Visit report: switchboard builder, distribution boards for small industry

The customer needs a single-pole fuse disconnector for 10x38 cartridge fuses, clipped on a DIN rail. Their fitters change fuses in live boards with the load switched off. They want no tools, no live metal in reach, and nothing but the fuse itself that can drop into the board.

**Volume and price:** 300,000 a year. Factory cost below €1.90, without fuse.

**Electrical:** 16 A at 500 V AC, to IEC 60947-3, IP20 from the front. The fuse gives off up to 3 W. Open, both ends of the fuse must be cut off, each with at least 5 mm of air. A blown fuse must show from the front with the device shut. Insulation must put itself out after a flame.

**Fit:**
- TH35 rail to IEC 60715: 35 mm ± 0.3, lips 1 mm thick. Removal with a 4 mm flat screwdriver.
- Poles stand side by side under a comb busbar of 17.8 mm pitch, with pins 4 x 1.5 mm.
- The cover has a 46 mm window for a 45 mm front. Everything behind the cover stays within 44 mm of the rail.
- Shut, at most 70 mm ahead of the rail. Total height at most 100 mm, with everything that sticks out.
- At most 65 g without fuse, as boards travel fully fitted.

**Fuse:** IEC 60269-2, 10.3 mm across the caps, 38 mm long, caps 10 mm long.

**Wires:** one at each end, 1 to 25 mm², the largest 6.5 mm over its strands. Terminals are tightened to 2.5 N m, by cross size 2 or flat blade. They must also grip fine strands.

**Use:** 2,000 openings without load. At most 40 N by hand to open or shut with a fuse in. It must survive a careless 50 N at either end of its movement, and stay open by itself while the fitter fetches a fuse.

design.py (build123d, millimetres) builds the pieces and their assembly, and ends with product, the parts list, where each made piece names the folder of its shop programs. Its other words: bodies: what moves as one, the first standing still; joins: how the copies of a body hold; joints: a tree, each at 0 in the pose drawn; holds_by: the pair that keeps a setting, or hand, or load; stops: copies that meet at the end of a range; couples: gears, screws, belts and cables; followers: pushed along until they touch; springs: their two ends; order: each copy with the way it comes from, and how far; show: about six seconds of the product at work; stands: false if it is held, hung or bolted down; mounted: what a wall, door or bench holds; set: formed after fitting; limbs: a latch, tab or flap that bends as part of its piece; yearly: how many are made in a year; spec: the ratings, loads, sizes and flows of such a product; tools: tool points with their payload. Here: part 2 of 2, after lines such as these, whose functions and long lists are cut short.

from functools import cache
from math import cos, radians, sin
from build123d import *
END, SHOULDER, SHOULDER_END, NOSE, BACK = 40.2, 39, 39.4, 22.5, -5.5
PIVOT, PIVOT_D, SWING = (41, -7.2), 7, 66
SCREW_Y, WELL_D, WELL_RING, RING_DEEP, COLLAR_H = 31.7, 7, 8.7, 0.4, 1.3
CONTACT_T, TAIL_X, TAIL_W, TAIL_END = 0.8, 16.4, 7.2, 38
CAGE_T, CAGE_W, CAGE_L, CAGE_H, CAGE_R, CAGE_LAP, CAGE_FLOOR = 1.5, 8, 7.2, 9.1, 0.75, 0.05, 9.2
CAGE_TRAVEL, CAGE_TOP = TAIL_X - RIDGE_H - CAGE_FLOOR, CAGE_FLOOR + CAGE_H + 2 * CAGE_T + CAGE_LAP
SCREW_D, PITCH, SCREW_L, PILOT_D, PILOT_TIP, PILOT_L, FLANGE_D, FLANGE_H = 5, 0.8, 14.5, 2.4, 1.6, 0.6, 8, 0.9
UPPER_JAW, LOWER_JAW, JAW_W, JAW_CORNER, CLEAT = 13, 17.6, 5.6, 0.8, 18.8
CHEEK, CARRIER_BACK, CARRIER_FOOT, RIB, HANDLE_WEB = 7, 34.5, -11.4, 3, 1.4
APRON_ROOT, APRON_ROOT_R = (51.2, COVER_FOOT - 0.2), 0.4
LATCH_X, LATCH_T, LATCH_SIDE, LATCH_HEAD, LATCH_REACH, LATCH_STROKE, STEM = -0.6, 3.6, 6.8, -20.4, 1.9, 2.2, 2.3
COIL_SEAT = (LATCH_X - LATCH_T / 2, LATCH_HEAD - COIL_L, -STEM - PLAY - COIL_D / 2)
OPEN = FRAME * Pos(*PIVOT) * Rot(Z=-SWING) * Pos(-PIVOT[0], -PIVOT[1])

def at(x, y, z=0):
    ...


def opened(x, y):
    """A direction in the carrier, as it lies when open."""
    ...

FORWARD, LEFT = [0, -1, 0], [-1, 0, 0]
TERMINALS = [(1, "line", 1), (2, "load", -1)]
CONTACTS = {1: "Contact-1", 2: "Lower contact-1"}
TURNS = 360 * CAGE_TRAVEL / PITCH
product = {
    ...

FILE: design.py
    "joins": [
        *[[f"Rivet-{n}", shell, "stake"] for n in (1, 2, 3) for shell in ("Left shell-1", "Right shell-1")],
        ["Left shell-1", "Right shell-1", "stake"],  # the plastic post
        *[[f"Backing spring-{n}", CONTACTS[n], "snap"] for n in (1, 2)],
        *[["Indicator insert-1", f"Feeler-{n}", "stake"] for n in (1, 2)],
        ["Lens-1", "Carrier-1", "snap"], ["Indicator insert-1", "Carrier-1", "snap"],
        ["Glow lamp-1", "Feeler-1", "solder"], ["Glow lamp-1", "Resistor-1", "solder"], ["Resistor-1", "Feeler-2", "solder"],
    ],
    "joints": [
        # The apron's bead holds the carrier shut and open, behind ribs of both shells
        {"name": "shut", "type": "hinge", "on": "housing", "moves": "carrier", "at": at(*PIVOT), "axis": LEFT, "range": [0, SWING], "holds_by": ["Indicator insert-1", "Right shell-1"]},
        {"name": "release", "type": "slide", "on": "housing", "moves": "latch", "at": at(LATCH_X, -END), "axis": [0, 0, -1], "range": [0, LATCH_STROKE]},
        *[{"name": f"{end} screw", "type": "hinge", "on": "housing", "moves": f"{end} screw", "at": at(SHOULDER, up * SCREW_Y), "axis": [0, 1, 0], "range": [0, TURNS]} for _, end, up in TERMINALS],
        *[{"name": f"{end} clamp", "type": "slide", "on": "housing", "moves": f"{end} cage", "at": at(CAGE_FLOOR, up * SCREW_Y), "axis": FORWARD, "range": [0, CAGE_TRAVEL]} for _, end, up in TERMINALS],
    ],
    "couples": [{"follows": f"{end} clamp", "drive": f"{end} screw", "ratio": PITCH / 360, "between": [f"Terminal cage-{n}", f"Terminal screw-{n}"]} for n, end, _ in TERMINALS],
    "springs": [{"copy": "Latch spring-1", "from": ["housing", at(*COIL_SEAT)], "to": ["latch", at(COIL_SEAT[0], LATCH_HEAD, COIL_SEAT[2])]}],
    "limbs": [{"name": "apron", "of": "Indicator insert-1", "box": [[46, -20, -CHEEK], [53, APRON_ROOT[1], CHEEK]], "at": (OPEN * Pos(*APRON_ROOT)).position, "axis": [1, 0, 0], "range": [0, 8]}],
    "followers": [{"joint": "apron", "between": ["apron", "Right shell-1"], "toward": -1}],
    "stops": [
        {"joint": "shut", "at": 0, "between": ["Carrier-1", "Left shell-1"]},
        {"joint": "shut", "at": SWING, "between": ["Carrier-1", "Left shell-1"]},
        {"joint": "release", "at": 0, "between": ["Rail latch-1", "Left shell-1"]},
        {"joint": "release", "at": LATCH_STROKE, "between": ["Rail latch-1", "Left shell-1"]},
        *[{"joint": f"{end} clamp", "at": travel, "between": [f"Terminal cage-{n}", other]} for n, end, _ in TERMINALS for travel, other in ((0, "Right shell-1"), (CAGE_TRAVEL, CONTACTS[n]))],
    ],
    "order": [
        {"put": ["Right shell-1"]},
        *[step for n, end, up in TERMINALS for step in (
            {"group": end, "steps": [
                {"put": [CONTACTS[n]]},
                {"put": [f"Backing spring-{n}"], "path": [[0, 0, up * JAW_W], [0, 16, 0]]},  # held open, it goes over the narrow tail and along it onto the jaws
                {"put": [f"Terminal cage-{n}"], "from": [0, 0, up], "travel": 14},
                {"put": [f"Pressure plate-{n}"], "from": [0, 0, up], "travel": 14},
                {"put": [f"Terminal screw-{n}"], "from": FORWARD, "travel": 8}]},
            {"put": [f"@{end}"], "from": LEFT, "travel": 20})],
        {"group": "indicator", "steps": [
            {"put": ["Feeler-1", "Feeler-2"]},
            {"put": ["Indicator insert-1"], "from": opened(1, 0), "travel": 12},
            {"put": ["Resistor-1"], "from": opened(1, 0), "travel": 12},
            {"put": ["Glow lamp-1"], "from": opened(1, 0), "travel": 12}]},
        {"group": "drawer", "steps": [
            {"put": ["Carrier-1"]},
            {"put": ["@indicator"], "from": opened(0, -1), "travel": 40},
            {"put": ["Lens-1"], "from": opened(1, 0), "travel": 16}]},
        {"put": ["@drawer"], "from": LEFT, "travel": 25},
        {"put": ["Latch spring-1"], "from": LEFT, "travel": 20},
        {"put": ["Rail latch-1"], "from": LEFT, "travel": 20},
        {"put": ["Left shell-1"], "from": LEFT, "travel": 20},
        {"put": [f"Rivet-{n}" for n in (1, 2, 3)], "from": LEFT, "travel": 20},
    ],
    "show": [
        {"move": {"release": LATCH_STROKE}, "seconds": 0.4}, {"move": {"release": 0}, "seconds": 0.3},
        {"move": {"line screw": TURNS / 2, "load screw": TURNS / 2}, "seconds": 1.8},
        {"move": {"shut": SWING}, "seconds": 1.5}, {"move": {"shut": SWING}, "seconds": 0.6}, {"move": {"shut": 0}, "seconds": 1.5},
    ],
    "stands": False,
    "mounted": ["Right shell-1", "Left shell-1"],
    "spec": {
        "mates": [["Right shell-1", "DIN foot"], ["Contact-1", "holder 10x38"],
                  *[[f"Terminal cage-{n}", "comb terminal", at((CAGE_FLOOR + TAIL_X) / 2, up * (END + COLLAR_H)), [0, 0, up]] for n, _, up in TERMINALS]],
        "loads": [{"joint": "shut", "newtons": 50}, *[{"joint": f"{end} screw", "newton_metres": 2.5} for _, end, _ in TERMINALS]],
        "swap": {"pull": opened(0, 1), "grip": "Carrier-1", "release": "shut", "live": False, "tools": False},  # the carrier stays in, only the cartridge is drawn out
        "volts": 500, "amps": 16, "hz": 50, "ka": 50, "watts_lost": 3, "ip": 20, "grams": 58,  # fault current and loss are the cartridge's
    },
}
